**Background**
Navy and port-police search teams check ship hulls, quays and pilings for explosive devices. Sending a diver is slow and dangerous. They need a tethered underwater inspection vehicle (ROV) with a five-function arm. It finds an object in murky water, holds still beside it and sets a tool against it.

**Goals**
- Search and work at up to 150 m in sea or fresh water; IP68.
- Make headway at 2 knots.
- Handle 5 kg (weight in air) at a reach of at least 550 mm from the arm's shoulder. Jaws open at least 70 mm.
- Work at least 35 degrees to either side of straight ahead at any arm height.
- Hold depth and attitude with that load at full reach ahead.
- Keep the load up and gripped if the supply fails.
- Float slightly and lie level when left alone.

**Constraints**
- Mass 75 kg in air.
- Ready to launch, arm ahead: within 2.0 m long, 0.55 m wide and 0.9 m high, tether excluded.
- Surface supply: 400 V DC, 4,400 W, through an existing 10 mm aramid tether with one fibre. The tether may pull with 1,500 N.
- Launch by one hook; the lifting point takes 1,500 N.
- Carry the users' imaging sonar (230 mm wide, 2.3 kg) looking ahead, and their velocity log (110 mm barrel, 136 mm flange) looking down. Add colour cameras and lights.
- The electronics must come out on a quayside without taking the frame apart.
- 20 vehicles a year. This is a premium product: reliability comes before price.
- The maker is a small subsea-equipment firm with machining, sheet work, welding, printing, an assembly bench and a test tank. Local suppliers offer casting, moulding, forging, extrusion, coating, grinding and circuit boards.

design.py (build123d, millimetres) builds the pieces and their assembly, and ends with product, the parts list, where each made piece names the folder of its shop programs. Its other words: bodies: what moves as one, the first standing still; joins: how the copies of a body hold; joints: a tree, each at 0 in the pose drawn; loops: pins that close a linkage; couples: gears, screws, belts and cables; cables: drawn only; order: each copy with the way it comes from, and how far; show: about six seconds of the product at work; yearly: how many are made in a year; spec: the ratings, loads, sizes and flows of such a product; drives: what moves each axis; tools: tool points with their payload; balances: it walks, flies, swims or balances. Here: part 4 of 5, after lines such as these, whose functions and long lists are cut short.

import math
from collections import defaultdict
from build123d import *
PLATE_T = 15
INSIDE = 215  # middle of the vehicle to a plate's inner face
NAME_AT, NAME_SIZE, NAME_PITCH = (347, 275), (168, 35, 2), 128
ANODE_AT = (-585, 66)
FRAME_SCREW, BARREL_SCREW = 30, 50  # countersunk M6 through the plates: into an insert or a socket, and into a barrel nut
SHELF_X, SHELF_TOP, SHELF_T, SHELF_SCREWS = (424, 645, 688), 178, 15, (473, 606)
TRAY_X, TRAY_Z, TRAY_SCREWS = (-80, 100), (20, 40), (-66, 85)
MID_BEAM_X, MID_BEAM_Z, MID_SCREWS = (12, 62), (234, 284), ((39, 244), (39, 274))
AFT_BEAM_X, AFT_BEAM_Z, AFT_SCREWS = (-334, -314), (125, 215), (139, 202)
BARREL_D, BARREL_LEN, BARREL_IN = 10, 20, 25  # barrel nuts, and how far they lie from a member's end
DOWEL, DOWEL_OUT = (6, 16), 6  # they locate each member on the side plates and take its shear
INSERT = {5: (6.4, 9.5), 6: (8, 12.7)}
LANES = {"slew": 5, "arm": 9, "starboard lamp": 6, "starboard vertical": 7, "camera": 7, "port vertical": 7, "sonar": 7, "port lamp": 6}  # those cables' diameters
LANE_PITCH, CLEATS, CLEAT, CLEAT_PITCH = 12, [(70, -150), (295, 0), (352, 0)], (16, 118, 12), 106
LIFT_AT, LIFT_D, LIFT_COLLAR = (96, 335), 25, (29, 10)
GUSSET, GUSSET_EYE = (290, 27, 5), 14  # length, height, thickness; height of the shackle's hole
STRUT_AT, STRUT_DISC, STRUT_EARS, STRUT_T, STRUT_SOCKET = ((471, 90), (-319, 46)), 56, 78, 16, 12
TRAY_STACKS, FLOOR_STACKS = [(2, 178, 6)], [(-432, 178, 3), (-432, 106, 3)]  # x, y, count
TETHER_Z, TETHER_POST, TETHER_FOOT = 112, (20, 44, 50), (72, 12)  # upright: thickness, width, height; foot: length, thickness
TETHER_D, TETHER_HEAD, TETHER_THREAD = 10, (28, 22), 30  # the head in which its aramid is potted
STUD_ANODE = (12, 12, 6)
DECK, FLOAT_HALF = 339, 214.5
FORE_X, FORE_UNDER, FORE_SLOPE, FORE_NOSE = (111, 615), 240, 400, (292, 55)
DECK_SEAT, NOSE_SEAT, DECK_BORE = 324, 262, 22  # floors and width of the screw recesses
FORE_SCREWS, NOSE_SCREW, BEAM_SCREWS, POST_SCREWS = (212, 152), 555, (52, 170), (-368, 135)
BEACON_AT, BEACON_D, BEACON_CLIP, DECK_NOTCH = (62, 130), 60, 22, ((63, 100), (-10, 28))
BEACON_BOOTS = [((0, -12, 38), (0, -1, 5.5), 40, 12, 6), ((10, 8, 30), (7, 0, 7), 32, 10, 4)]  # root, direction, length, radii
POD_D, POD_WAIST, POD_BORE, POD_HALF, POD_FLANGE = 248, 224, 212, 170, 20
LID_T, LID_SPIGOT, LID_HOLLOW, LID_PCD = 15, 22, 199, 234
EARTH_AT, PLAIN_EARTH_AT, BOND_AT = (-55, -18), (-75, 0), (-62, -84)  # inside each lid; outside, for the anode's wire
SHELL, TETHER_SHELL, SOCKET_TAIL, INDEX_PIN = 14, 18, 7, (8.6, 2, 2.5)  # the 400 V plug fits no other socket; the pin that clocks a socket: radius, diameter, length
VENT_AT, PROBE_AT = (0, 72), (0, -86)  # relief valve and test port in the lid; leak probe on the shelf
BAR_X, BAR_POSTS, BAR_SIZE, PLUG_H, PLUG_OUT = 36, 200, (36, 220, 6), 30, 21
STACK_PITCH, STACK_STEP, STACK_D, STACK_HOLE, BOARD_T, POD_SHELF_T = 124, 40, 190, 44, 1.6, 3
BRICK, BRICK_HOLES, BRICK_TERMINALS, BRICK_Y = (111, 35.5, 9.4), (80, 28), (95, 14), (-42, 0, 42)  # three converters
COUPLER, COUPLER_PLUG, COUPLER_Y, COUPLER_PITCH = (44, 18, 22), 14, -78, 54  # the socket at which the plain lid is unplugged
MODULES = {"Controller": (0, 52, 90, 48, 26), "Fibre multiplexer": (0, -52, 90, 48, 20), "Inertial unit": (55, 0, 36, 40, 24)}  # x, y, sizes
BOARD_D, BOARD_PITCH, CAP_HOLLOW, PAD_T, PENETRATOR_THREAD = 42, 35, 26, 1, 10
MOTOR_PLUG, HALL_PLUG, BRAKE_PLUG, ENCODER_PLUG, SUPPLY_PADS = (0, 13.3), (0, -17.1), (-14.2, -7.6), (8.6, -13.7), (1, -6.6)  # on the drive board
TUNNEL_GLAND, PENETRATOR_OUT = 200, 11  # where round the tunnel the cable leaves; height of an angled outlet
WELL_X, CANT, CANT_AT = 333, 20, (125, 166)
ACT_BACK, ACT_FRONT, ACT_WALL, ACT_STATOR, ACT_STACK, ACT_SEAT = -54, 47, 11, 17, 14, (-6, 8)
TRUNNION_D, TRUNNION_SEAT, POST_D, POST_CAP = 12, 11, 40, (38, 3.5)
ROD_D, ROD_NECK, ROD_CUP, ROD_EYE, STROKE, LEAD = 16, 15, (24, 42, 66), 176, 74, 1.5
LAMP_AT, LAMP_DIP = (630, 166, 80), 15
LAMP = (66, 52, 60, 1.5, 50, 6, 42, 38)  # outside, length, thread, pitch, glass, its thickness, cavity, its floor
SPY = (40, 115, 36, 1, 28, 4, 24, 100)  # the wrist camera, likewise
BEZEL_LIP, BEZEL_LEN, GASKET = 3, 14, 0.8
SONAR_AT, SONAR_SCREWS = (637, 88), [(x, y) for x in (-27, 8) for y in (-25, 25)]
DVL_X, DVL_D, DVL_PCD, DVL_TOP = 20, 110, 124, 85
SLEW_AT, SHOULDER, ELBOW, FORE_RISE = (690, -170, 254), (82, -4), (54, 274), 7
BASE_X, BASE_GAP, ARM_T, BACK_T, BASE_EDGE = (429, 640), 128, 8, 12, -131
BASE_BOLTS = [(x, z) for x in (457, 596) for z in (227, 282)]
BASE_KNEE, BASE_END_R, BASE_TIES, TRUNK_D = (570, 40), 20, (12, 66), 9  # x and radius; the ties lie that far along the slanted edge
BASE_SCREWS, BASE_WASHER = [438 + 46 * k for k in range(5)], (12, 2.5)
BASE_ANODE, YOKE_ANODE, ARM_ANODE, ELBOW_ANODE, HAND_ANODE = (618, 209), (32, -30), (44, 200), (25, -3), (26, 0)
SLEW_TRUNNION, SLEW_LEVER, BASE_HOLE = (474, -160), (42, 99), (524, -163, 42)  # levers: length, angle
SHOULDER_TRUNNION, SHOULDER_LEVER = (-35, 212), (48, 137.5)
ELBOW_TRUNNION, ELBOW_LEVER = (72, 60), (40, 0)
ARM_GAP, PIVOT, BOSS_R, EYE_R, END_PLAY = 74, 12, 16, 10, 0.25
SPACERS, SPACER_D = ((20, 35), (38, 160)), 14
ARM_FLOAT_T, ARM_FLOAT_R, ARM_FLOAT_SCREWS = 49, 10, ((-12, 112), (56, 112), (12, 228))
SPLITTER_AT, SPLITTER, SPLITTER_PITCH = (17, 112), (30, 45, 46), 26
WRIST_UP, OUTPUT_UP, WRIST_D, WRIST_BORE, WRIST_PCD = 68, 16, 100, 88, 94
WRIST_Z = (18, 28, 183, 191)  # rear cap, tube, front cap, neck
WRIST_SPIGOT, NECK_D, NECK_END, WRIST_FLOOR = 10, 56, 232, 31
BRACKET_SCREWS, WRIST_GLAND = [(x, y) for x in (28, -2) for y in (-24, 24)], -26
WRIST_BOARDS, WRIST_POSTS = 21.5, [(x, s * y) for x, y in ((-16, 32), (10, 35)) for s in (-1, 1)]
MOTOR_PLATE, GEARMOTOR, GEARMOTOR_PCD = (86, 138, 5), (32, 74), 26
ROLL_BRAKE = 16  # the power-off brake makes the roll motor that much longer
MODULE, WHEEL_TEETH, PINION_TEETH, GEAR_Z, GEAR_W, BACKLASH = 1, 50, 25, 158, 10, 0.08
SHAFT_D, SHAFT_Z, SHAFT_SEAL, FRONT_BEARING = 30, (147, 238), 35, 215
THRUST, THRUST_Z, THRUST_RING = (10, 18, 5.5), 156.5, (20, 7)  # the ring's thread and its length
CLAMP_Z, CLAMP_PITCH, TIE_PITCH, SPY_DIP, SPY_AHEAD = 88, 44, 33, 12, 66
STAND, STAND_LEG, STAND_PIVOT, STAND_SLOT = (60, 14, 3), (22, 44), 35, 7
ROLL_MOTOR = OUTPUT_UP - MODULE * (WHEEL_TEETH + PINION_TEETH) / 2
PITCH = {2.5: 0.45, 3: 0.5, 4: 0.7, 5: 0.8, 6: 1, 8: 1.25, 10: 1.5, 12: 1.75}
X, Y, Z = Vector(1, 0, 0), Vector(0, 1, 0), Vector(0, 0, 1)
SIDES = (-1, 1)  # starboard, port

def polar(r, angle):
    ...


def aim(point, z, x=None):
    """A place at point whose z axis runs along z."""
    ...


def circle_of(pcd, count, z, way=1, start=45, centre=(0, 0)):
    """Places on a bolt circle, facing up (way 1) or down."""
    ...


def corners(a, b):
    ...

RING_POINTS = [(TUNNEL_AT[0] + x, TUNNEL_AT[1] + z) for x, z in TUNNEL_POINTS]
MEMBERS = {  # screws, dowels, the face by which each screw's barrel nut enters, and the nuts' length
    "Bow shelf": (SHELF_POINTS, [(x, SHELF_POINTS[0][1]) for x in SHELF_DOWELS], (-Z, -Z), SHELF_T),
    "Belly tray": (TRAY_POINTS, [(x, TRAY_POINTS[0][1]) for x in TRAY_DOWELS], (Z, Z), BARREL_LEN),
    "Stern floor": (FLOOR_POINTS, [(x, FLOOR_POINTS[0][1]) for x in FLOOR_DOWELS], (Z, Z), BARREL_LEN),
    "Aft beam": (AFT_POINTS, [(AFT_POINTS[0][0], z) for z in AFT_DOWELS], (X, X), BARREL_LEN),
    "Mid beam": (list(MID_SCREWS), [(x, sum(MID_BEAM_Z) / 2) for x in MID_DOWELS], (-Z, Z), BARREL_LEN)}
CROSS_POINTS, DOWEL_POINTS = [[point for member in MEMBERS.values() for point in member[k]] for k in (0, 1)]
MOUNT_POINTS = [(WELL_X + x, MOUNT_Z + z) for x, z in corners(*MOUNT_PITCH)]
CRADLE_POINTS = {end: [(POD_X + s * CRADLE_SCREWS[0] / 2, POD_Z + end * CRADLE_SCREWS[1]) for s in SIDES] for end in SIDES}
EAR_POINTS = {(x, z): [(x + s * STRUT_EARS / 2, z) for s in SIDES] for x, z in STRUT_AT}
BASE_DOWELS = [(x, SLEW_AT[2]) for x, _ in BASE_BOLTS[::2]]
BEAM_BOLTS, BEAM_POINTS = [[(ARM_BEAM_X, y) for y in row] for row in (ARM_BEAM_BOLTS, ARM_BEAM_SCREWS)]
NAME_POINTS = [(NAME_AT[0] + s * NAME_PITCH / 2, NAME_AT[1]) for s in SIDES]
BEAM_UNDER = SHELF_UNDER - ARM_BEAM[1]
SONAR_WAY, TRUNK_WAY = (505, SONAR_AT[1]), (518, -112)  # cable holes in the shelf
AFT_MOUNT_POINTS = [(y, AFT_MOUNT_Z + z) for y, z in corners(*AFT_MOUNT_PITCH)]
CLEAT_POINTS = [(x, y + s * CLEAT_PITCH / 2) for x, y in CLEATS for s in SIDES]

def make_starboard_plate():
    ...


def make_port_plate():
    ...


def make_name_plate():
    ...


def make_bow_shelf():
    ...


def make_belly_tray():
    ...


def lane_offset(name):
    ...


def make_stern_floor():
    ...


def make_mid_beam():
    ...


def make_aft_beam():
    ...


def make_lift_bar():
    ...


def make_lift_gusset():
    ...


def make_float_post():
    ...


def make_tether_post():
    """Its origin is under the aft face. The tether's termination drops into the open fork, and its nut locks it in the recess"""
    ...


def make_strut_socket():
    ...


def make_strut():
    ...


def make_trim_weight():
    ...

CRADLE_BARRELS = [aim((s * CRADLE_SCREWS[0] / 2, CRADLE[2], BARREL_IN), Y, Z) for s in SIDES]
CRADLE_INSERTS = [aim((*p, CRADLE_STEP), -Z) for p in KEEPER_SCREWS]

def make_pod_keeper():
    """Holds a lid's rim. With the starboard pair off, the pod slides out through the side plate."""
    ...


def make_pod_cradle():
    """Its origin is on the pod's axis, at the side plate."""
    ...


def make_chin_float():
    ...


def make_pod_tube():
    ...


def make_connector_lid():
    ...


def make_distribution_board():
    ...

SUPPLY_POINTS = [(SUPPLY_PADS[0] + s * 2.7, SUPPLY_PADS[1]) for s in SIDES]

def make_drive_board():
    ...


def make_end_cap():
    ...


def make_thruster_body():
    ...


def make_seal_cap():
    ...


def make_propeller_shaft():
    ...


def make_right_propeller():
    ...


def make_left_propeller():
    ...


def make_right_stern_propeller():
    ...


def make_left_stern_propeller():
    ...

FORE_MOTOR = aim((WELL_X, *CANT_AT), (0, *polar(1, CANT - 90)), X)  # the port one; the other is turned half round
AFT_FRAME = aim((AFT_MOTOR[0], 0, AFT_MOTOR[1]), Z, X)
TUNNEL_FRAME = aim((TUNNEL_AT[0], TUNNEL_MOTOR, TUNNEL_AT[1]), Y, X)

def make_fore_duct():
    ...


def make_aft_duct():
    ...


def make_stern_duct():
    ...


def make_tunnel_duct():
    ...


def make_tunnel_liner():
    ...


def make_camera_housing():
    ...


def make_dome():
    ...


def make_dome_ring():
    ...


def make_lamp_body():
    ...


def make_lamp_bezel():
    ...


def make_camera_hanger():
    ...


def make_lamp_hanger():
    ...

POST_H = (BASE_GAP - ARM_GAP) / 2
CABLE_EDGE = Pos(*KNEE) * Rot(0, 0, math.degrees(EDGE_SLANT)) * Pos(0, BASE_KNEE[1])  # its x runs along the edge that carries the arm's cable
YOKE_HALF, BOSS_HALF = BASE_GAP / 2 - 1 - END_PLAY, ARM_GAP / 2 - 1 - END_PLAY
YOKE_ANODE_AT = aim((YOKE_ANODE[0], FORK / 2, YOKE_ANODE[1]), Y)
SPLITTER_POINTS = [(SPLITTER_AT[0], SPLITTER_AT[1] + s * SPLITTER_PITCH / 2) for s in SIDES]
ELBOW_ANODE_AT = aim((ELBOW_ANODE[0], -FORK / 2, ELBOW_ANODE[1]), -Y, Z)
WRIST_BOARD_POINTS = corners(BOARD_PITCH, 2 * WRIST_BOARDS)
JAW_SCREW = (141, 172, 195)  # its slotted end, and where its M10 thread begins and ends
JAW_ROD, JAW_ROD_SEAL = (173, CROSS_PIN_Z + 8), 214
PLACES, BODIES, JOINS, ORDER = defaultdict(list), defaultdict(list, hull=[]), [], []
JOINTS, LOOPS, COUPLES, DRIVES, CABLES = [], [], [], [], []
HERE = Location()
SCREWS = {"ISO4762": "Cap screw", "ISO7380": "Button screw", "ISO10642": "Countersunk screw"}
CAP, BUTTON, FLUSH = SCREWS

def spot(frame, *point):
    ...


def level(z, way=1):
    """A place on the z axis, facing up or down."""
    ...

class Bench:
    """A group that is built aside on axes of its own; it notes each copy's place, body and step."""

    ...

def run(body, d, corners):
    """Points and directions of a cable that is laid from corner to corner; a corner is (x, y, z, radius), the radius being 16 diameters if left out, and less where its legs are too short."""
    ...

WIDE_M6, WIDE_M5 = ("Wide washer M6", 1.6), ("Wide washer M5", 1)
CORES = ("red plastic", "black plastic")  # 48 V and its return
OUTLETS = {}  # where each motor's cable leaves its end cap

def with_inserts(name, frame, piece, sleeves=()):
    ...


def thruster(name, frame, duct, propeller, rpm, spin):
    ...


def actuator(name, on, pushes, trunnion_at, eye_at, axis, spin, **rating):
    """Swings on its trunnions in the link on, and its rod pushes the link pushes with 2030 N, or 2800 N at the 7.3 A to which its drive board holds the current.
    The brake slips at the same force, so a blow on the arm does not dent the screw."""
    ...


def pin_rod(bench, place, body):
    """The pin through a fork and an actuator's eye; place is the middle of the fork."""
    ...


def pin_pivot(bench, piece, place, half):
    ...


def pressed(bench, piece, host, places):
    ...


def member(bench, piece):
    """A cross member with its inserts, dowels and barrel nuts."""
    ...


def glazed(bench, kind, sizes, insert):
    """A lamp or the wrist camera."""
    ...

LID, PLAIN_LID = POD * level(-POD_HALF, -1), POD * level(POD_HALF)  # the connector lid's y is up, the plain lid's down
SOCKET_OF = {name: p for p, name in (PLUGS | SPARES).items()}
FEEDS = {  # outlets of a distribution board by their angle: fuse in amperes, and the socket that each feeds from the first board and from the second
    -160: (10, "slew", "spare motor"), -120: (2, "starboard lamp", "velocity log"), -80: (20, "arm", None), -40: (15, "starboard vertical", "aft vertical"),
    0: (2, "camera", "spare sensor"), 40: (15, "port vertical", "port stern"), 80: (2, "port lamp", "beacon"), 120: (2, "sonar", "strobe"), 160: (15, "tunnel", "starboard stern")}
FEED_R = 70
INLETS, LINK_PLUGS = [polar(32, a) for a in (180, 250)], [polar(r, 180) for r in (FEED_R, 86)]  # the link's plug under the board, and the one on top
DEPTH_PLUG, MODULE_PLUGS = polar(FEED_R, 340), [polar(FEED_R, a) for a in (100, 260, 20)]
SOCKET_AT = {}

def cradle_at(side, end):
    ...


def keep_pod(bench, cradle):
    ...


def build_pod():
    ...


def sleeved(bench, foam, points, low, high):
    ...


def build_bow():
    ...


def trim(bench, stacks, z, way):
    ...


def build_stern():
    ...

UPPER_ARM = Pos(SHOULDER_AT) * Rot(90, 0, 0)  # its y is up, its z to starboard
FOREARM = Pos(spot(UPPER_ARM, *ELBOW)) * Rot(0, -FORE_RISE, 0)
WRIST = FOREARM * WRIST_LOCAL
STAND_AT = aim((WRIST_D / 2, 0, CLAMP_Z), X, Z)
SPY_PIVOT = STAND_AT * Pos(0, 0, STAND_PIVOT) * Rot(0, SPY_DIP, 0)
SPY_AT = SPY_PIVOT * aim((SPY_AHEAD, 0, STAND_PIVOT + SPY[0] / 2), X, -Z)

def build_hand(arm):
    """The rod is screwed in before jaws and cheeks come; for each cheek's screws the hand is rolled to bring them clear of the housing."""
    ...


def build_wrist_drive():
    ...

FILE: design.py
def build_forearm():
    arm = Bench("forearm", WRIST, "forearm")
    tube = arm.put("Wrist tube")
    stand = arm.put("Camera stand", STAND_AT)
    for s in SIDES:
        band = arm.put("Band clamp", Pos(0, 0, CLAMP_Z + s * CLAMP_PITCH / 2), Z * s, 90)
        JOINS.extend([[band, tube, "clamp"], [band, stand, "clamp"]])
    arm.add(build_wrist_drive(), Z, 160)
    arm.screws(CAP, 3, 16, circle_of(WRIST_PCD, 8, WRIST_Z[3], 1, 22.5))
    build_hand(arm)
    rear = arm.aside("rear cap")
    rear.put("Wrist rear cap")
    rear.put("Wrist O-ring", Pos(0, 0, WRIST_Z[1] + WRIST_SPIGOT / 2))
    rear.put("Penetrator", Pos(WRIST_GLAND, 0) * level(WRIST_Z[0], -1))
    rear.several("Standoff M2.5x10", [Pos(*p, WRIST_FLOOR) for p in WRIST_BOARD_POINTS])
    rear.several("Drive board", [Pos(0, s * WRIST_BOARDS, WRIST_FLOOR + 10) for s in SIDES])
    rear.screws(CAP, 2.5, 6, [Pos(*p, WRIST_FLOOR + 10 + BOARD_T) for p in WRIST_BOARD_POINTS])
    arm.add(rear, -Z, 50)
    arm.screws(CAP, 3, 16, circle_of(WRIST_PCD, 8, WRIST_Z[0], -1, 22.5))
    elbow = Bench("elbow bracket", FOREARM, "forearm")
    pressed(elbow, "Pivot bush", elbow.put("Elbow bracket"), [aim((0, s * BOSS_HALF, 0), Y * s) for s in SIDES])
    elbow.put("Stud anode", ELBOW_ANODE_AT, travel=20)
    arm.add(elbow, -Z, 40)
    arm.screws(CAP, 5, 20, [aim((*p, WRIST_Z[0] - 13), -Z) for p in BRACKET_SCREWS])
    spy = arm.aside("camera", SPY_AT)
    can = glazed(spy, "Wrist camera", SPY, "Camera module")
    saddle = spy.put("Camera stand", SPY_AT.inverse() * SPY_PIVOT * Pos(0, 0, STAND_PIVOT) * Rot(180, 0, 0))
    for s in SIDES:
        tie = spy.put("Cable tie", Pos(0, 0, s * TIE_PITCH / 2 - SPY_AHEAD), Z * s, 80, in_place="tied")
        JOINS.extend([[tie, can, "tie"], [tie, saddle, "tie"]])
    across = lambda y: SPY_PIVOT * aim((0, y, 0), Y)
    leg = STAND[1] / 2 + STAND[2]
    arm.add(spy, X, 40)
    arm.put("Stand spacer", across(-leg), Z)
    arm.screws(CAP, 5, 35, [SPY_PIVOT * aim((0, -leg - STAND[2], 0), -Y)])
    arm.put("Lock nut M5", across(leg + STAND[2]))
    OUTLETS.update({"wrist": WRIST * Pos(WRIST_GLAND, 0) * level(WRIST_Z[0] - 17, -1), "wrist camera": spy.frame * level(-SPY[1] - 17, -1)})
    return arm


def build_upper_arm():
    arm = Bench("upper arm", UPPER_ARM, "upper arm")
    inside, outside = ARM_GAP / 2, ARM_GAP / 2 + ARM_T
    both = lambda points, z: [Pos(*p) * level(s * z, s) for s in SIDES for p in points]
    at = lambda point: spot(UPPER_ARM, *point)
    plates = []
    for s in SIDES:
        plate = arm.aside(f"plate {len(plates) + 1}")
        pressed(plate, "Trunnion bush", plate.put("Upper arm plate", Pos(0, 0, min(s * inside, s * outside))),
             [Pos(*p) * level(s * inside, -s) for p in (SHOULDER_TRUNNION, ELBOW_TRUNNION)])
        plate.put("Stud anode", Pos(*ARM_ANODE) * level(s * inside, -s), travel=20)
        plates.append(plate)
    plates[1].put("Cable splitter", Pos(*SPLITTER_AT) * level(inside, -1))
    plates[1].screws(BUTTON, 5, 16, [Pos(*p, outside) for p in SPLITTER_POINTS])
    arm.add(plates[0], -Z, 20)
    arm.several("Arm spacer", [Pos(*p, -inside) for p in SPACERS])
    arm.add(actuator("shoulder", "upper arm", "yoke", at(SHOULDER_TRUNNION), at(polar(*SHOULDER_LEVER)), Y, 180,
                     rated=64, peak=89, speed=15), Z, 60)  # at the shortest lever; 97 N m in mid-range and 78 at full reach
    arm.add(actuator("elbow", "upper arm", "forearm", at(ELBOW_TRUNNION), at(Vector(ELBOW) + Vector(polar(*ELBOW_LEVER))), Y, 180,
                     rated=25, peak=35, speed=20), Z, 60)  # folded right in; 81 N m in mid-range and 40 stretched out
    arm.add(plates[1], Z, 70)
    arm.screws(BUTTON, 5, 20, both(SPACERS, outside))
    arm.add(build_forearm(), Y, 60)
    pin_pivot(arm, "Arm pin", Pos(*ELBOW), outside)
    pin_rod(arm, Pos(*ELBOW) * Pos(*polar(*ELBOW_LEVER)), "forearm")
    yoke = Bench("yoke", Pos(SLEW_AT), "yoke")
    pressed(yoke, "Pivot bush", yoke.put("Yoke"),
         [*[level(s * YOKE_HALF, s) for s in SIDES], *[aim((SHOULDER[0], s * BOSS_HALF, SHOULDER[1]), Y * s) for s in SIDES]])
    yoke.put("Stud anode", YOKE_ANODE_AT, travel=20)
    arm.add(yoke, -Y, 90)
    pin_pivot(arm, "Arm pin", HERE, outside)
    pin_rod(arm, Pos(*polar(*SHOULDER_LEVER)), "yoke")
    for s, side in zip(SIDES, ("Port", "Starboard")):
        pad = arm.aside(f"{side.lower()} float")
        sleeved(pad, pad.put(f"{side} arm float", Pos(0, 0, s * outside)), ARM_FLOAT_SCREWS, *sorted((s * outside, s * (outside + ARM_FLOAT_T - 8))))
        arm.add(pad, Z * s, 40)
    arm.screws(CAP, 5, 50, both(ARM_FLOAT_SCREWS, outside + ARM_FLOAT_T - 8), WIDE_M5)
    arm.joint("shoulder", "upper arm", axis=-Z, on="yoke", range=[-5, 90])
    arm.joint("elbow", "forearm", (*ELBOW, 0), -Z, range=[-60, 70])
    return arm


def build_arm():
    base = Bench("arm")
    x, y, z = SLEW_AT
    pressed(base, "Frame dowel", base.put("Base back"), [aim((at, DOWEL[1] - DOWEL_OUT - INSIDE, up), -Y) for at, up in BASE_DOWELS])
    base.put("Stud anode", aim((BASE_ANODE[0], BACK_T - INSIDE, BASE_ANODE[1]), Y), travel=20)
    ram = actuator("slew", "hull", "yoke", Vector(*SLEW_TRUNNION, z), Vector(SLEW_AT) + Vector(polar(*SLEW_LEVER)), Z, -90,
                   rated=32, peak=45, speed=15)  # at the shortest lever; 85 N m in mid-range
    for s in SIDES:
        plate, face = base.aside(f"base plate {s}"), z + s * BASE_GAP / 2
        plate.put("Base plate", Pos(0, 0, min(face, face + s * ARM_T)))
        foot = Pos(*SLEW_TRUNNION) * level(face, -s)
        pressed(plate, "Trunnion bush", plate.put("Trunnion post", foot), [foot * Pos(0, 0, POST_H)])
        outside = lambda *point: Pos(*point) * level(face + s * ARM_T, s)
        plate.put("Trunnion cap", outside(*SLEW_TRUNNION), travel=10)
        plate.screws(FLUSH, 5, 16, [outside(*SLEW_TRUNNION) * Pos(0, 0, POST_CAP[1])])
        base.add(plate, Z * s, 30)
        screws, washer = [outside(at, BACK_T / 2 - INSIDE) for at in BASE_SCREWS], ("Base washer", BASE_WASHER[1])
        if s < 0:
            base.screws(BUTTON, 5, 16, screws)
            base.add(ram, Z, 150)
        else:
            base.screws(BUTTON, 5, 20, screws, washer)
            base.screws(BUTTON, 5, 10, [outside(*BEAM_BOLTS[0])], washer)
    base.add(build_upper_arm(), X, 80)
    pin_pivot(base, "Slew pin", Pos(SLEW_AT), BASE_GAP / 2 + ARM_T)
    pin_rod(base, Pos(SLEW_AT) * Pos(*polar(*SLEW_LEVER)), "yoke")
    base.joint("slew", "yoke", SLEW_AT, range=[-60, 60])  # the controller narrows it at the shoulder's ends, where a float nears the base or the bow shelf
    return base


# ---- hull
ANODE_LUG = aim((ANODE_AT[0], -INSIDE, ANODE_AT[1]), Y, Z) * Rot(0, 0, -20)
TRUNK_Z = SLEW_AT[2] + (BASE_GAP + ARM_T) / 2


def outer_face(points, side, lift=0.0):
    return [aim((x, side * (INSIDE + PLATE_T + lift), z), Y * side) for x, z in points]


def build_side(s):
    """A side plate with all that only it carries."""
    name = "port" if s > 0 else "starboard"
    side = Bench(f"{name} side")
    side.put(f"{name.capitalize()} plate", Pos(0, s * INSIDE + max(s, 0) * PLATE_T, 0) * Rot(90, 0, 0))
    side.put("Name plate", aim((NAME_AT[0], s * (INSIDE + PLATE_T), NAME_AT[1]), Y * s, X))
    side.screws(BUTTON, 4, 12, outer_face(NAME_POINTS, s, NAME_SIZE[2]))
    for (x, z), ears in EAR_POINTS.items():
        side.put("Strut socket", aim((x, s * INSIDE, z), Y * s, X), Y * -s)
        side.screws(FLUSH, 6, FRAME_SCREW, outer_face(ears, s))
    for k in SIDES:
        saddle = Bench(f"{name} cradle {k}", cradle_at(s, k))
        pressed(saddle, "Insert M5", saddle.put("Pod cradle"), CRADLE_INSERTS)
        saddle.several(f"Barrel nut {BARREL_LEN}", CRADLE_BARRELS, 25)
        if s > 0:
            keep_pod(saddle, HERE)
        side.add(saddle, Y * -s, 40)
        side.screws(FLUSH, 6, BARREL_SCREW, outer_face(CRADLE_POINTS[s * k], s))
    frame = Pos(WELL_X, 0) * Rot(0, 0, 90 - 90 * s) * Pos(-WELL_X, 0) * FORE_MOTOR
    side.add(thruster(f"{name} vertical", frame, "Fore duct", "Left propeller" if s > 0 else "Right propeller", 2500, 90), Y * -s, 40)
    side.screws(FLUSH, 6, FRAME_SCREW, outer_face(MOUNT_POINTS, s))
    side.add(with_inserts("port tunnel", TUNNEL_FRAME, "Tunnel liner") if s > 0 else
             thruster("tunnel", TUNNEL_FRAME, "Tunnel duct", "Right propeller", 2500, TUNNEL_GLAND), Y * -s, 40)
    side.screws(FLUSH, 6, FRAME_SCREW, outer_face(RING_POINTS, s))
    if s < 0:
        side.put("Anode", outer_face([ANODE_AT], s)[0])
        side.screws(FLUSH, 6, 30, outer_face([ANODE_AT], s, 5))
        side.put("Anode lug", ANODE_LUG)
        side.put("Lock nut M6", ANODE_LUG * Pos(0, 0, 0.8))
    return side


def build_hull():
    hull = Bench("hull")
    hull.add(build_side(1), Y, 0)
    tray = Bench("tray")
    member(tray, "Belly tray")
    tray.several("Cable cleat", [Pos(*p, TRAY_Z[1]) for p in CLEATS])
    tray.screws(CAP, 5, 20, [Pos(*p, TRAY_Z[1] + CLEAT[2]) for p in CLEAT_POINTS])
    tray.put("Velocity log", Pos(DVL_X, 0, TRAY_Z[1]), travel=60)
    tray.screws(CAP, 5, 20, circle_of(DVL_PCD, 4, TRAY_Z[1] + 8, centre=(DVL_X, 0)))
    trim(tray, TRAY_STACKS, TRAY_Z[1], 1)
    beam = Bench("aft beam")
    member(beam, "Aft beam")
    beam.add(thruster("aft vertical", AFT_FRAME, "Aft duct", "Right propeller", 2500, 0), -X, 40)
    beam.screws(FLUSH, 6, 35, [aim((AFT_BEAM_X[1], *p), X) for p in AFT_MOUNT_POINTS])
    lift = Bench("lift bar")
    bar = lift.put("Lift bar", aim((LIFT_AT[0], INSIDE, LIFT_AT[1]), -Y))
    for s in SIDES:
        lift.put("Lift collar", aim((LIFT_AT[0], s * INSIDE, LIFT_AT[1]), Y * -s), Y * s, 20, join=(bar, "weld"))
    crest = LIFT_AT[1] + LIFT_D / 2
    lift.put("Lift gusset", aim((LIFT_AT[0] - GUSSET[2] / 2, 0, crest), X, Y), Z, join=(bar, "weld"))
    eye = (LIFT_AT[0], 0, crest + GUSSET_EYE)
    lying = aim(eye, X, (0, *polar(1, 158)))
    lift.put("Shackle", lying, Z, body="shackle")
    lift.put("Shackle pin", lying, body="shackle")
    lift.joint("shackle", "shackle", eye, X, slack=True)
    middle = Bench("mid beam")
    member(middle, "Mid beam")
    for piece, group, way, travel in (("Stern floor", build_stern(), -X, 400), ("Aft beam", beam, Z, 250), ("Belly tray", tray, -Z, 160),
                                      ("Bow shelf", build_bow(), X, 280), ("Mid beam", middle, Z, 160)):
        hull.seat(group, -Y, way, travel)
        hull.screws(FLUSH, 6, BARREL_SCREW, outer_face(MEMBERS[piece][0], 1))
    hull.add(lift, Z, 80)
    hull.screws(FLUSH, 12, 40, outer_face([LIFT_AT], 1))
    for x, z in STRUT_AT:
        hull.put("Strut", aim((x, 0, z), -Y), travel=460)
    hull.add(build_side(-1), -Y, 300)
    hull.screws(FLUSH, 6, BARREL_SCREW, outer_face(CROSS_POINTS, -1))
    hull.screws(FLUSH, 12, 40, outer_face([LIFT_AT], -1))
    hull.add(build_pod(), -Y, 460)
    for k in SIDES:
        keep_pod(hull, cradle_at(-1, k))
    hull.several("Plug bar", [LID * Pos(s * BAR_X, 0, LID_T + PLUG_H) for s in SIDES])
    hull.screws(BUTTON, 4, 12, [LID * Pos(*p, LID_T + PLUG_H + BAR_SIZE[2]) for p in corners(2 * BAR_X, BAR_POSTS)])
    hull.seat(build_arm(), Y, Z, 220)
    hull.screws(FLUSH, 8, 25, outer_face(BASE_BOLTS, -1))
    hull.screws(CAP, 5, 50, [aim((*p, BEAM_UNDER), -Z) for p in BEAM_BOLTS], WIDE_M5)
    for along in BASE_TIES:
        hull.put("Base tie", CABLE_EDGE * aim((along, 0, TRUNK_Z), X, Y), Z, join=("Base plate-2", "tie"), in_place="tied")
    for end, points, under, length in (("Fore", [(FORE_SCREWS[0], s * FORE_SCREWS[1]) for s in SIDES], FORE_UNDER, 100),
                                       ("Aft", [(x, s * y) for x, y in (BEAM_SCREWS, POST_SCREWS) for s in SIDES], MID_BEAM_Z[1], 55)):
        deck = Bench(f"{end.lower()} float")
        foam = deck.put(f"{end} float")
        deck.put(f"{end} liner", travel=110, join=(foam, "glue"))
        sleeved(deck, foam, points, under, DECK_SEAT)
        if end == "Fore":
            sleeved(deck, foam, [(NOSE_SCREW, 0)], SHELF_TOP, NOSE_SEAT)
        else:
            sleeved(deck, foam, [(BEACON_CLIP, BEACON_AT[1])], under, DECK)
        hull.add(deck, Z, 220)
        hull.screws(CAP, 6, length, [Pos(*p, DECK_SEAT) for p in points], WIDE_M6)
    hull.screws(CAP, 6, 100, [Pos(NOSE_SCREW, 0, NOSE_SEAT)], WIDE_M6)
    beacon = Bench("beacon", aim((*BEACON_AT, DECK + 1 + BEACON_D / 2), -Y, X))
    for name, (root, way, length, *_) in zip(("beacon", "strobe"), BEACON_BOOTS):
        OUTLETS[name] = beacon.frame * level(0, -1) * aim(root, way) * Pos(0, 0, length)
    clip = beacon.put("Beacon clip")
    beacon.put("Acoustic beacon", level(0, -1), -Z, 100, join=(clip, "clamp"))
    hull.add(beacon, Z, 60)
    hull.screws(CAP, 6, 70, [Pos(BEACON_CLIP, BEACON_AT[1], DECK + 2)])
    ORDER.extend(hull.steps)


build_hull()


def beyond(outlet, distance):
    return spot(outlet, 0, 0, distance)


def cable(d, *spans, finish="black rubber"):
    """Spans are (body, corners); between two of them the cable is free to flex."""
    CABLES.append({"d": d, "finish": finish, "through": [point for body, corners in spans for point in run(body, d, corners)]})


def lane(name, rise):
    """A forward cable lies on the tray, under the cleats, and leaves it at x = rise."""
    plug, across, z = SOCKET_AT[name].position, lane_offset(name), TRAY_Z[1] + LANES[name] / 2
    (first, outer), (second, inner), stagger = *CLEATS[:2], 0.42 * across
    return [plug, (-48, plug.Y, plug.Z), (first - 45, outer + across, z, 30), (first + 38 - stagger, outer + across, z, 30), (second - 38 - stagger, inner + across, z, 30),
            (rise, inner + across, z, 3.5 * LANES[name])]


def to_outlet(name, distance):
    return [beyond(OUTLETS[name], distance), OUTLETS[name].position]


def from_plug(name, distance, *radius):
    return [SOCKET_AT[name].position, (*beyond(SOCKET_AT[name], distance), *radius)]


def lay_hull_cables():
    hull = lambda d, *corners, **words: cable(d, ("hull", corners), **words)
    hull(7, *from_plug("tunnel", 65), *to_outlet("tunnel", 160))
    ahead = lambda name, rise, *corners: hull(LANES[name], *lane(name, rise), *corners)
    for s, side in zip(SIDES, ("starboard", "port")):
        ahead(f"{side} vertical", WELL_X, *to_outlet(f"{side} vertical", 50))
        ahead(f"{side} lamp", 400, (435, s * 62, 116), (490, s * LAMP_AT[1], 120), *to_outlet(f"{side} lamp", 30))
    ahead("camera", 400, (440, 0, 122), (495, 0, 122), *to_outlet("dome camera", 22))
    ahead("sonar", 388, (418, 36, 132), (*SONAR_WAY, 132), (*SONAR_WAY, SHELF_TOP + 30), (SONAR_AT[0] - 87, SONAR_AT[1], SHELF_TOP + 30))
    hull(7, *from_plug("starboard stern", 84, 21), (-304, -157, 177, 21), (-401, -157, 186), OUTLETS["starboard stern"].position)
    hull(7, *from_plug("port stern", 47, 22), (-304, 157, 172, 22), (-401, 157, 186), OUTLETS["port stern"].position)
    hull(7, *from_plug("aft vertical", 82, 21), (-302, 0, 97), OUTLETS["aft vertical"].position)
    hull(TETHER_D, *from_plug("tether", 23), (-335, -185, 100), (-420, -165, 100), (-490, 0, TETHER_Z, 36), (-700, 0, TETHER_Z), (-900, 0, 190), (-1150, 0, 188),
         (-1400, 0, 138), finish="#8a8466 rubber")
    bond = LID * Pos(*BOND_AT, LID_T + 2)
    hull(2.5, spot(bond, -13, 0, 0), spot(bond, -28, 0, 0), (-310, -209, 91), (-530, -209, 91), spot(ANODE_LUG, 0, 35, 2), spot(ANODE_LUG, 0, 15, 2))  # anode
    hull(6, *from_plug("velocity log", 33), (-80, -206, 87.5, 18), (-55, -110, 100), (-25, 0, 185), (DVL_X, 0, 185), (DVL_X, 0, TRAY_Z[1] + DVL_TOP + 20))
    hull(9, *from_plug("beacon", 33), (-58, -206, 266.5), (0, -60, 205), (70, 14, 205, 28), (70, 14, 395), (66, 70, 474), (62, 190, 499), (62, 287, 448), (62, 282, 396),
         *to_outlet("beacon", 18))
    hull(5, *from_plug("strobe", 29), (-200, -195, 266.5), (-110, -195, 266.5), (-62, -192, 281), (0, -75, 218), (68, 0, 218, 16), (68, 0, 356), (104, 50, 420), (104, 160, 445), (110, 240, 406),
         *to_outlet("strobe", 14))


def lay_arm_cables():
    x, y, _ = SLEW_AT
    on_arm = lambda *points: [spot(UPPER_ARM, *p) for p in points]
    low, high = SPLITTER_AT[1] - SPLITTER[1] / 2, SPLITTER_AT[1] + SPLITTER[1] / 2
    cable(LANES["slew"], ("hull", [*lane("slew", 385), (415, -75, 110), (415, -105, 125)]), ("slew actuator", to_outlet("slew actuator", 15)))
    tied = [spot(CABLE_EDGE, along, TRUNK_D / 2, TRUNK_Z) for along in (-6, BASE_TIES[1] + 16)]
    # The trunk crosses the slew axis and hangs in a U under the shoulder; the U is longest with the arm up, and opens as the arm comes down
    cable(TRUNK_D, ("hull", [*lane("arm", 426), (452, -62, 128), (*TRUNK_WAY, 128), (*TRUNK_WAY, TRUNK_Z, 27), (*tied[0], 40), (*tied[1], 27), (x - 15, y + 24, 353), (x, y + 12, 353)]),
          ("yoke", [(x + 32, y - 28, 275), (x + 32, y - 28, 218, 30), (x + 64, y - 28, 218)]),
          ("upper arm", on_arm((34, 15, 28), (34, 45, 28), (26, low - 12, 28), (26, low, 28))), finish="red rubber")
    cable(5, ("upper arm", on_arm((20, high, 6), (20, high + 100, 6))), ("shoulder actuator", to_outlet("shoulder actuator", 5)))
    cable(5, ("upper arm", on_arm((26, low, -2), (26, low - 12, -2), (34, low - 50, -20), (30, 30, -20))), ("elbow actuator", to_outlet("elbow actuator", 4)))
    # The wrist's lead is tied to nothing: its coil pays out 85 mm, of which the folded elbow takes 45
    coil = [(20 + a, high + 20 + 9 * k, 6 + b) for k in range(9) for a, b in [polar(19.5, 90 + 60 * k)]]
    cable(6, ("upper arm", on_arm((26, high, 24), *coil, (12, high + 110, -14), (14, high + 122, -14))), ("forearm", to_outlet("wrist", 5)))
    cable(7, ("upper arm", on_arm((8, high, -4), (8, high + 10, -4), (14, high + 40, -28), (14, 240, -28), (12, 264, -28))),
          ("forearm", [(716, y, 669), (680, y, 705), (705, y, 757), *to_outlet("wrist camera", 60)]), finish="#2a1c20 rubber")


def lay_inside_leads():
    pod, back, wrist = Bench("pod leads", LID), Bench("converter leads", PLAIN_LID), Bench("wrist leads", WRIST, "forearm")
    first, second = -STACK_STEP, -2 * STACK_STEP - BOARD_T
    shelf, tether = second - BOARD_T - STACK_STEP, SOCKET_OF["tether"]
    leave = lambda socket, z=-17: [(*socket, -SOCKET_TAIL), (*socket, z)]
    for angle, (_, fore, aft) in FEEDS.items():
        end, way = polar(FEED_R, angle), polar(17, angle)
        pod.lead(3, *leave(SOCKET_OF[fore]), (*end, first + 14), (*end, first), finish="red plastic")
        if aft:
            pod.lead(3, *leave(SOCKET_OF[aft]), (*way, -20), (*way, first - 16), (*end, first - 17), (*end, second), finish="red plastic")
    # The link takes the controller's bus and 0 V from the second board to the first
    pod.lead(3, (*LINK_PLUGS[0], first - BOARD_T), (*LINK_PLUGS[0], first - 14), (*LINK_PLUGS[1], second + 14), (*LINK_PLUGS[1], second), finish="grey plastic")
    lug = (EARTH_AT[0], EARTH_AT[1] - 13, -2)
    pod.lead(2, *leave(tether, -15), (lug[0], lug[1] - 18, -12), (lug[0], lug[1] - 7, -2), lug, finish="green plastic")  # earth
    edge = MODULES["Controller"][1] - MODULES["Controller"][3] / 2
    for name, way, x in (("tether", (-8, -9), -30), ("camera", (0, -10), -15), ("arm", (8, -9), 15), ("sonar", (11, -3), 24)):  # fibre, video, Ethernet
        pod.lead(2, *leave(SOCKET_OF[name]), (*way, -18), (*way, shelf - 18, 6), (x, 9 - edge, shelf - 18), (x, -edge, shelf - 18), finish="#7a3fa0 plastic")
    pod.lead(3, (-40, -edge, shelf - 14), (-40, edge, shelf - 14), finish="#7a3fa0 plastic")  # multiplexer to controller

    def service_loop(k, way):
        """From the coupler's plug once round the pod to the stack's hole: the plain lid comes 150 mm out, where the coupler is pulled, and then the stack is free."""
        x, r, z = 7 * k - 14, 66 - 6 * k, COUPLER[2] + COUPLER_PLUG - 2 * POD_HALF
        return [(x, -COUPLER_Y, z), (x, -COUPLER_Y, z + 60 - 7 * k), *[(i * r, j * r, z + 66 - 7 * k + 10 * n) for n, (i, j) in enumerate(((1, 1), (1, -1), (-1, -1), (-1, 0.6)))],
                (*way, z + 110 - 7 * k)]

    for k, (way, d, finish) in enumerate((((-11, 0), 2, "green plastic"), ((-5, 5), 3, "orange plastic"))):  # earth and 400 V
        pod.lead(d, *service_loop(k, way), (*way, -18), *leave(tether)[::-1], finish=finish)
    for k, (way, inlet, board) in enumerate(zip(((4, 5), (3, -3), (-4, -3)), [*INLETS, INLETS[0]], (first, first, second)), 2):  # 48 V
        pod.lead(4, *service_loop(k, way), (*way, board - 28), (*inlet, board - 24), (*inlet, board - BOARD_T), finish="red plastic")
    side, top = COUPLER_Y + COUPLER[1] / 2, -BRICK[2] - 6
    for k, y in enumerate(BRICK_Y):
        for s, d, finish in ((-1, 3, "orange plastic"), (1, 4, "red plastic")):
            terminal, x = (s * BRICK_TERMINALS[0] / 2, y + BRICK_TERMINALS[1] / 2), s * (18 - 7 * k)
            back.lead(d, (*terminal, top), (*terminal, top - 24), (x, side + 22, top - 2), (x, side, top - 2), finish=finish)
    back.lead(2, (PLAIN_EARTH_AT[0], -13, -2), (PLAIN_EARTH_AT[0], -25, -2), (-55, COUPLER_Y, -12), (-COUPLER[0] / 2, COUPLER_Y, -12), finish="green plastic")
    for (x, y, length, width, _), end in zip(MODULES.values(), MODULE_PLUGS):
        side, way = Vector(x, y) - Vector(x, y).normalized() * (width if y else length) / 2, Vector(x, y).normalized() * 14
        pod.lead(3, (side.X, side.Y, shelf - 14), (way.X, way.Y, shelf - 14), (way.X, way.Y, shelf + 12), (*end, second - 13), (*end, second - BOARD_T), finish="grey plastic")
    pod.lead(2, (0, 0, 0), (0, 0, -12), (*DEPTH_PLUG, first + 10), (*DEPTH_PLUG, first), finish="grey plastic")  # depth sensor
    z = shelf - POD_SHELF_T - 1.5
    pod.lead(1.5, (-12, PROBE_AT[1], z), (-35, PROBE_AT[1], z), (-64, -70, z - 8), (-64, 36, z - 8), (-MODULES["Controller"][2] / 2, 36, z - 8), finish="grey plastic")  # leak probe
    under, motors = WRIST_FLOOR + 10, MOTOR_PLATE[1] - GEARMOTOR[1]
    for s, motor, end in zip(SIDES, (ROLL_MOTOR + 8, OUTPUT_UP - 4), (motors - ROLL_BRAKE, motors)):
        for k, (x, y), finish in zip(SIDES, SUPPLY_POINTS, CORES):
            gland, pad = (WRIST_GLAND + k, s), (x, y + s * WRIST_BOARDS)
            wrist.lead(1.5, (*gland, WRIST_Z[0] - 2), (*gland, under - 6, 4.5), (*pad, under - 6, 4.5), (*pad, under), finish=finish)
        wrist.lead(2, (MOTOR_PLUG[0], MOTOR_PLUG[1] + s * WRIST_BOARDS, under + BOARD_T + 2), (motor, s * 8, end - 1), finish="white plastic")  # phases, encoder and the roll motor's brake


lay_hull_cables()
lay_arm_cables()
lay_inside_leads()


# ---------------------------------------------------------------- pieces
def thread(d, z0, z1, male=False, pitch=None, at=(0, 0)):
    return {"male": male, "d": d, "pitch": pitch or PITCH[d], "from": [*at, z0], "to": [*at, z1]}


def unit(name, material, finish, grams, *threads):
    return {"bought": name, "material": material, "finish": finish, "grams": grams, **({"threads": list(threads)} if threads else {})}


ALU, INOX, BLACK = "aluminium 6061-T6", "stainless steel 316", "#1d181d anodised aluminium"

MADE = {
    ("PP", "#f1f0f0 plastic"): ["Starboard plate", "Port plate", "Plug bar", "Bow shelf", "Pod cradle"],
    ("PP", "#202022 plastic"): ["Belly tray", "Stern floor", "Aft beam"],
    ("PP", "#d0222c plastic"): ["Mid beam"],
    ("acetal (POM)", "#d0222c plastic"): ["Strut socket"],
    ("acetal (POM)", "#202022 plastic"): ["Float post"],
    ("foam", "#f0cc14 paint"): ["Fore float", "Aft float", "Chin float"],
    ("foam", "#1d181d paint"): ["Starboard arm float", "Port arm float"],
    ("PA12", "#18181a plastic"): ["Fore liner", "Aft liner", "Fore duct", "Aft duct", "Stern duct", "Tunnel duct", "Tunnel liner", "Right propeller",
                                  "Left propeller", "Right stern propeller", "Left stern propeller", "Cable cleat"],
    ("acrylic", "clear"): ["Dome"],
    ("FR4", "green plastic"): ["Distribution board", "Drive board"],
    (ALU, BLACK): ["Tether post", "Pod tube", "Connector lid", "Plain lid", "Thruster body", "Seal cap", "End cap", "Camera housing", "Arm beam",
                   "Lamp body", "Lamp bezel", "Wrist camera body", "Wrist camera bezel", "Actuator body", "Actuator nose", "Base back", "Base plate",
                   "Yoke", "Upper arm plate", "Arm spacer", "Elbow bracket", "Wrist tube", "Wrist rear cap", "Wrist front cap", "Hand plate",
                   "Hand cheek", "Jaw", "Trunnion post", "Trunnion cap", "Pod keeper", "Strut"],
    (ALU, "#56565a anodised aluminium"): ["Dome ring"],
    (ALU, "aluminium"): ["Pod shelf", "Motor plate", "Motor post"],
    (INOX, "stainless steel"): ["Name plate", "Lift bar", "Lift gusset", "Trim weight", "Camera hanger", "Lamp hanger", "Camera stand", "Propeller shaft",
                                "Actuator rod", "Rotor hub", "Trunnion", "Slew pin", "Arm pin", "Wrist shaft", "Shaft nut",
                                "Jaw screw", "Thrust ring", "Rod stop", "Lift collar", "Tether plate"],
    ("steel C45", "blackened steel"): ["Roll wheel", "Roll pinion"],
    ("phosphor bronze", "bronze"): ["Jaw rod"],
    (ALU, "anodised aluminium"): ["Backup ring"],
}
PLANNED = {  # threads between made pieces
    "Lamp body": [thread(LAMP[2], -BEZEL_LIP, 3 - BEZEL_LEN, True, LAMP[3])], "Lamp bezel": [thread(LAMP[2], -BEZEL_LIP - 3, 0.2 - BEZEL_LEN, False, LAMP[3])],
    "Wrist camera body": [thread(SPY[2], -BEZEL_LIP, 3 - BEZEL_LEN, True, SPY[3])], "Wrist camera bezel": [thread(SPY[2], -BEZEL_LIP - 3, 0.2 - BEZEL_LEN, False, SPY[3])],
    "Wrist shaft": [thread(SHAFT_D, SHAFT_Z[0], GEAR_Z + 1, True, 1.5), thread(THRUST_RING[0], SHAFT_Z[0], SHAFT_Z[0] + THRUST_RING[1] + 1, False, 1)],
    "Shaft nut": [thread(SHAFT_D, SHAFT_Z[0] + 1, GEAR_Z, False, 1.5)], "Thrust ring": [thread(THRUST_RING[0], SHAFT_Z[0], SHAFT_Z[0] + THRUST_RING[1], True, 1)],
    "Jaw screw": [thread(10, *JAW_SCREW[1:], True)], "Jaw rod": [thread(10, JAW_ROD[0], JAW_ROD[0] + 25)],
}
WET_CONTACTS, TETHER_CONTACTS = "10 contacts, 600 V 15 A", "one single-mode fibre and 3 contacts, 600 V 15 A"
BOUGHT = {
    **{piece: {"bought": f"{kind} {piece.split()[-1]}", "material": "stainless steel A4", "finish": "stainless steel"}
       for kind, screw in SCREWS.items() for piece in PLACES if piece.startswith(screw)},
    **{piece: {"bought": name, "material": "stainless steel A4", "finish": "stainless steel"} for piece, name in {
        "Washer M8": "ISO7089 M8", "Lock nut M8": "ISO7040 M8", "Lock nut M6": "ISO7040 M6", "Lock nut M5": "ISO7040 M5", "Thin nut M8x1": "ISO4035 M8x1", "E-clip": "DIN6799 7",
        "Set screw M4x6": "ISO4026 M4x6", "Drive pin": "ISO2338 3x24", "Lid dowel": "ISO2338 5x16", "Cross pin": "ISO2338 8x35", "Jaw pin": "ISO2338 8x80",
        "Frame dowel": "ISO2338 6x16", "Washer M4": "ISO7089 M4", "Thin nut M20x1.5": "ISO4035 M20x1.5"}.items()},
    **{f"{piece} O-ring": {"bought": f"ORING {size}", "material": "rubber NBR"} for piece, size in {
        "Can": "46.5x2", "Dome": "97x2", "Lamp": "49.5x2", "Wrist camera": "27.5x2", "Pod": "206.5x3", "Pod face": "218x3", "Jaw rod": "12.5x2", "Wrist": "84.5x2"}.items()},
    **{f"{piece} bearing {ring} ring": {"bought": f"BEARING {size}"} for piece, size in (("Thruster", 6000), ("Pinion", 6801)) for ring in ("outer", "inner")},
    **{f"Actuator bearing {ring} ring": unit("angular contact ball bearing 708 A, 8 x 22 x 7, one of a back-to-back pair", "bearing steel", "ground steel", grams)
       for ring, grams in (("outer", 8), ("inner", 4))},
    **{f"Wrist bearing {ring} ring": unit("angular contact ball bearing 71806 AC, 30 x 42 x 7, one of a back-to-back pair", "bearing steel", "ground steel", grams) for ring, grams in (("outer", 15), ("inner", 10))},
    **{f"Thrust bearing {ring} washer": unit("miniature thrust ball bearing F10-18M, 10 x 18 x 5.5", "bearing steel", "ground steel", 2.5) for ring in ("housing", "shaft")},
    **{f"Thruster {part}": unit("frameless brushless motor kit 50 x 50, bore 26, 1.5 N m, 48 V 9 A, Hall sensors", "steel", finish, grams)
       for part, finish, grams in (("stator", "copper", 380), ("rotor", "nickel", 150))},
    **{f"Actuator {part}": unit("frameless brushless motor kit 50 x 14, bore 26, 0.54 N m, 48 V 5.3 A, Hall sensors", "steel", finish, grams)
       for part, finish, grams in (("stator", "copper", 114), ("rotor", "nickel", 49))},
    **{f"Ball {part}": unit("ball screw 10 x 1.5 with machined end and threaded nut, three circuits, Ca 3.2 kN, C0a 6.7 kN", "hardened steel", "ground steel", grams, cut)
       for part, grams, cut in (("screw", 87, thread(8, -ACT_WALL, ACT_SEAT[0], True, 1)), ("nut", 50, thread(18, ROD_CUP[1], ROD_CUP[1] + 16, True, 1)))},
    **{piece: unit("permanent-magnet power-off brake 0.6 N m, 48 V 5 W, bore 6, 40 x 18", "steel", finish, grams)
       for piece, finish, grams in (("Brake", "blackened steel", 120), ("Brake disc", "steel", 15))},
    **{piece: unit("batteryless multi-turn absolute kit encoder 22 mm, 5 V, SSI, with its magnet hub", "steel", finish, grams)
       for piece, finish, grams in (("Encoder", "green plastic", 12), ("Encoder magnet", "nickel", 3))},
    **{f"{name} {part}": unit(f"brushless planetary gear motor 32 mm, 48 V, {rating}, Hall sensors and encoder", "steel", "steel", grams, *threads)
       for name, rating, brake in (("Roll", "20 rpm, 6 N m, 7.5 N m peak, power-off brake holding 6 N m at the shaft", 45), ("Jaw", "80 rpm, 2 N m, 2.5 N m peak", 0))
       for part, grams, threads in (("gear motor", 310 + brake, [thread(3, 0, -7, at=polar(GEARMOTOR_PCD / 2, 45 + 90 * k)) for k in range(4)]), ("motor shaft", 8, []))},
    "Propeller shaft seal": unit("spring-energised PTFE rotary shaft seal 10 x 22 x 7, 25 bar", "PTFE", "dark grey plastic", 4),
    "Wrist seal": unit("spring-energised PTFE rotary shaft seal 35 x 47 x 7, 25 bar", "PTFE", "dark grey plastic", 10),
    "Rod seal": unit("U-cup rod seal 16 x 24 x 5", "rubber NBR", "black rubber", 1.2),
    "Pivot bush": unit("flanged plain bush 12 x 14 x 12, flange 20, plastic", "filled PA6", "dark grey plastic", 0.9),
    "Trunnion bush": unit("flanged plain bush 10 x 12 x 7, flange 18, plastic", "filled PA6", "dark grey plastic", 0.6),
    "Jaw bush": unit("flanged plain bush 8 x 10 x 10, flange 15, plastic", "filled PA6", "dark grey plastic", 0.55),
    "Eye bush": unit("plain bush 8 x 10 x 12, plastic", "filled PA6", "dark grey plastic", 0.5),
    "Rod bush": unit("plain bush 16 x 18 x 12, plastic", "filled PA6", "dark grey plastic", 0.9),
    "Rod pin": unit("headed pivot pin 8 x 32 with a groove for a DIN 6799 clip, duplex stainless 1.4462", "stainless steel", "stainless steel", 17),
    "Bore circlip": unit("bore circlip DIN 472 22 x 1, groove 23 x 1.1", "spring steel", "blackened steel", 1),
    "Earth lug": unit("crimped ring terminal M4 for 2.5 mm2", "copper", "tin", 0.8),
    "Anode lug": unit("crimped ring terminal M6 for 2.5 mm2", "copper", "tin", 1.2),
    "Lock washer M4": unit("serrated lock washer DIN6798 A M4, stainless A4", INOX, "stainless steel", 0.1),
    **{f"{kind} gasket": unit(f"flat gasket {sizes[6] + 0.5} x {sizes[4] - 0.5} x 1", "rubber NBR", "black rubber", grams) for kind, sizes, grams in (("Lamp", LAMP, 0.6), ("Wrist camera", SPY, 0.2))},
    **{f"Insert M{d}": unit(f"heat-set insert M{d} x {length} for a hole of {hole}, stainless A4", INOX, "stainless steel", grams, thread(d, 0, -length))
       for (d, (hole, length)), grams in zip(INSERT.items(), (1.2, 2.6))},
    **{f"Barrel nut {length}": unit(f"barrel nut M6, {BARREL_D} x {length}, stainless A4", INOX, "stainless steel", grams,
                                    thread(6, 0, 0) | {"from": [-BARREL_D / 2, 0, -length / 2], "to": [BARREL_D / 2, 0, -length / 2]}) for length, grams in ((SHELF_T, 7), (BARREL_LEN, 10))},
    "Limiter": unit("flanged compression limiter for M3, 5 x 8, flange 8, stainless A4", INOX, "stainless steel", 1.1),
    "Base spacer": unit("round spacer 10 x 5.3 x 19, stainless A4", INOX, "stainless steel", 8.5),
    "Base washer": unit("thick washer 12 x 5.3 x 2.5, black anodised aluminium", "aluminium", BLACK, 0.6),
    "Parallel key": unit("parallel key DIN6885 A 5 x 5 x 12, steel C45", "steel C45", "steel", 2.1),
    "Wide washer M6": unit("large washer ISO7093 M6, 18 x 1.6, stainless A4", INOX, "stainless steel", 2.8),
    "Wide washer M5": unit("large washer ISO7093 M5, 15 x 1, stainless A4", INOX, "stainless steel", 1.2),
    **{f"Float sleeve {length}": unit(f"spacer sleeve 9 x 6.3 x {length}, anodised aluminium", "aluminium", "aluminium", round(0.086 * length, 1)) for length in (40, 41, 55, 84)},
    "Stand spacer": unit("round spacer 10 x 5.3 x 20, stainless A4", INOX, "stainless steel", 9),
    **{f"Standoff M{d}x{length}": unit(f"male-female hexagon standoff M{d} x {length} + {stud}, {af} across flats, stainless A4", INOX, "stainless steel", grams,
                                      thread(d, 0, -stud, True), thread(d, length, length - 2 * d - 1))
       for d, length, stud, af, grams in ((4, 40, 8, 7, 13.4), (4, 30, 8, 7, 10), (2.5, 10, 6, 5, 1.7))},
    "Thermal pad": unit("insulating thermal pad, ring 42 x 26 x 1", "silicone", "grey rubber", 2),
    "Penetrator": unit("potted cable penetrator M10 with face seal", INOX, "stainless steel", 18, thread(10, 0, -PENETRATOR_THREAD, True)),
    "Angled penetrator": unit("potted right-angle cable penetrator M10, aimed before its sealing lock nut is tightened", INOX, "stainless steel", 22, thread(10, 0, -PENETRATOR_THREAD, True)),
    **{piece: unit(f"{name} bulkhead socket M12 x 1.5 with face seal and index pin, {contacts}", INOX, "stainless steel", grams,
                   thread(12, 3 - LID_T, -LID_T - SOCKET_TAIL, True, 1.5), thread(shell, 6, 15, True, 1))
       for piece, name, contacts, shell, grams in (("Bulkhead socket", "wet-mate", WET_CONTACTS, SHELL, 36), ("Tether socket", "hybrid", TETHER_CONTACTS, TETHER_SHELL, 50))},
    "Socket nut": unit("slotted ring nut M12 x 1.5, 16 x 5, stainless A4", INOX, "stainless steel", 3.5, thread(12, 0, 5, pitch=1.5)),
    "Cable plug": unit(f"wet-mate right-angle plug with locking sleeve, {WET_CONTACTS}", INOX, "stainless steel", 30, thread(SHELL, 6, 15, pitch=1)),
    "Tether plug": unit(f"hybrid right-angle plug with locking sleeve, {TETHER_CONTACTS}", INOX, "stainless steel", 48, thread(TETHER_SHELL, 6, 15, pitch=1)),
    "Blank plug": unit("wet-mate blanking plug with locking sleeve", INOX, "stainless steel", 24, thread(SHELL, 6, 15, pitch=1)),
    "Tether termination": unit("potted strength termination M20 x 1.5 with bend restrictor, for 10 mm aramid tether, 3 kN working load", INOX, "blackened steel", 150,
                               thread(20, 0, TETHER_THREAD, True, 1.5)),
    "Relief valve": unit("pressure relief valve 0.5 bar with vacuum test port, M10 with face seal", INOX, "stainless steel", 26, thread(10, 0, -LID_T, True)),
    "Leak probe": unit("water leak probe with two electrodes", "PA6", "blue plastic", 2),
    **{f"Coupler {half}": unit("keyed power connector, panel socket and latching plug, 6 contacts of 45 A and 3 of 15 A, 600 V", "PBT-GF30", "black plastic", grams)
       for half, grams in (("socket", 30), ("plug", 22))},
    "Depth sensor": unit("pressure sensor 30 bar, M12 x 1.5 with face seal, 12 V, RS-485", INOX, "stainless steel", 38, thread(12, 0, -LID_T, True, 1.5)),
    "Power converter": unit("chassis-mount isolated bus converter 400 V to 48 V, 35 A, 1750 W, current sharing", "aluminium", "black plastic", 145),
    "Controller": unit("embedded controller 12 V 5 W, Ethernet and RS-485", "aluminium", "blue paint", 140),
    "Fibre multiplexer": unit("fibre multiplexer 12 V 4 W, Ethernet and video", "aluminium", "aluminium", 110),
    "Inertial unit": unit("inertial measurement unit 12 V 1 W", "aluminium", "orange paint", 55),
    "Imaging sonar": unit("forward-looking imaging sonar 900 kHz, 48 V 25 W", "aluminium", "#232326 plastic", 2300, *[thread(6, 0, 18, at=p) for p in SONAR_SCREWS]),
    "Velocity log": unit("Doppler velocity log 1 MHz, 48 V 4 W", "acetal (POM)", "#232326 plastic", 1300),
    "Acoustic beacon": unit("acoustic positioning beacon with strobe, 48 V 5 W", "acetal (POM)", "#1d181d plastic", 420),
    "Beacon clip": unit("P-clip 60 x 6, M6, stainless A4", INOX, "stainless steel", 14),
    "Tilt unit": unit("colour camera on a tilt servo, 12 V 5 W", "aluminium", "black plastic", 160),
    "Tilt camera": unit("colour camera on a tilt servo, 12 V 5 W", "ABS", "#34343a plastic", 110),
    "Camera module": unit("colour camera module 24 mm, 12 V 2 W", "aluminium", "black plastic", 60),
    "LED light engine": unit("LED light engine with reflector and driver, 48 V 20 W", "aluminium", "aluminium", 70),
    "Lamp glass": unit("toughened borosilicate window 50 x 6", "glass", "clear", 26),
    "Wrist camera glass": unit("toughened borosilicate window 28 x 4", "glass", "clear", 6),
    # The splitter's five wet-mate plugs, by which each drive is unplugged, are not drawn
    "Cable splitter": unit("moulded cable junction, 48 V 20 A, one wet-mate connector in and four out", "TPU", "black plastic", 85, *[thread(5, 0, 11, at=(0, s * SPLITTER_PITCH / 2)) for s in SIDES]),
    "Band clamp": unit("worm-drive band clamp 90 to 110 x 12, stainless A4", INOX, "stainless steel", 36),
    "Cable tie": unit("outdoor nylon cable tie 4.8 wide, black", "PA6", "#1d181d plastic", 1) | {"flexible": True},
    "Base tie": unit("outdoor nylon cable tie 3.6 wide, white", "PA6", "white plastic", 0.4) | {"flexible": True},
    "Shackle": unit("bow of a long D shackle 6 mm, stainless A4", INOX, "stainless steel", 22, thread(6, -6, -12)),
    "Shackle pin": unit("screw pin of a D shackle 6 mm, stainless A4", INOX, "stainless steel", 8, thread(6, -6, -12, True)),
    "Anode": unit("disc anode 32 x 5", "zinc", "zinc", 23),
    "Stud anode": unit("hexagon anode 12 x 12 with M4 stud", "zinc", "zinc", 11, thread(4, 0, -STUD_ANODE[2], True)),
}


def copies(piece, part):
    return [place * part for place in PLACES[piece]]


if __name__ == "__main__":
    assembly = Compound(children=[
        *copies("Port plate", make_port_plate()),  # Port plate
        *copies("Name plate", make_name_plate()),  # Name plate
        *copies("Strut socket", make_strut_socket()),  # Strut socket
        *copies("Pod cradle", make_pod_cradle()),  # Pod cradle
        *copies("Pod keeper", make_pod_keeper()),  # Pod keeper
        *copies("Thruster body", make_thruster_body()),  # Thruster body
        *copies("Propeller shaft", make_propeller_shaft()),  # Propeller shaft
        *copies("Seal cap", make_seal_cap()),  # Seal cap
        *copies("Fore duct", make_fore_duct()),  # Fore duct
        *copies("End cap", make_end_cap()),  # End cap
        *copies("Drive board", make_drive_board()),  # Drive board
        *copies("Left propeller", make_left_propeller()),  # Left propeller
        *copies("Belly tray", make_belly_tray()),  # Belly tray
        *copies("Trim weight", make_trim_weight()),  # Trim weight
        *copies("Aft beam", make_aft_beam()),  # Aft beam
        *copies("Aft duct", make_aft_duct()),  # Aft duct
        *copies("Right propeller", make_right_propeller()),  # Right propeller
        *copies("Lift bar", make_lift_bar()),  # Lift bar
        *copies("Lift gusset", make_lift_gusset()),  # Lift gusset
        *copies("Tunnel liner", make_tunnel_liner()),  # Tunnel liner
        *copies("Stern floor", make_stern_floor()),  # Stern floor
        *copies("Tether post", make_tether_post()),  # Tether post
        *copies("Stern duct", make_stern_duct()),  # Stern duct
        *copies("Right stern propeller", make_right_stern_propeller()),  # Right stern propeller
        *copies("Left stern propeller", make_left_stern_propeller()),  # Left stern propeller
        *copies("Float post", make_float_post()),  # Float post
        *copies("Bow shelf", make_bow_shelf()),  # Bow shelf
        *copies("Camera housing", make_camera_housing()),  # Camera housing
        *copies("Dome", make_dome()),  # Dome
        *copies("Dome ring", make_dome_ring()),  # Dome ring
        *copies("Lamp body", make_lamp_body()),  # Lamp body
        *copies("Lamp bezel", make_lamp_bezel()),  # Lamp bezel
        *copies("Camera hanger", make_camera_hanger()),  # Camera hanger
        *copies("Lamp hanger", make_lamp_hanger()),  # Lamp hanger
        *copies("Chin float", make_chin_float()),  # Chin float
        *copies("Mid beam", make_mid_beam()),  # Mid beam
        *copies("Tunnel duct", make_tunnel_duct()),  # Tunnel duct
        *copies("Strut", make_strut()),  # Strut
        *copies("Starboard plate", make_starboard_plate()),  # Starboard plate
        *copies("Pod tube", make_pod_tube()),  # Pod tube
        *copies("Connector lid", make_connector_lid()),  # Connector lid
        *copies("Distribution board", make_distribution_board()),  # Distribution board
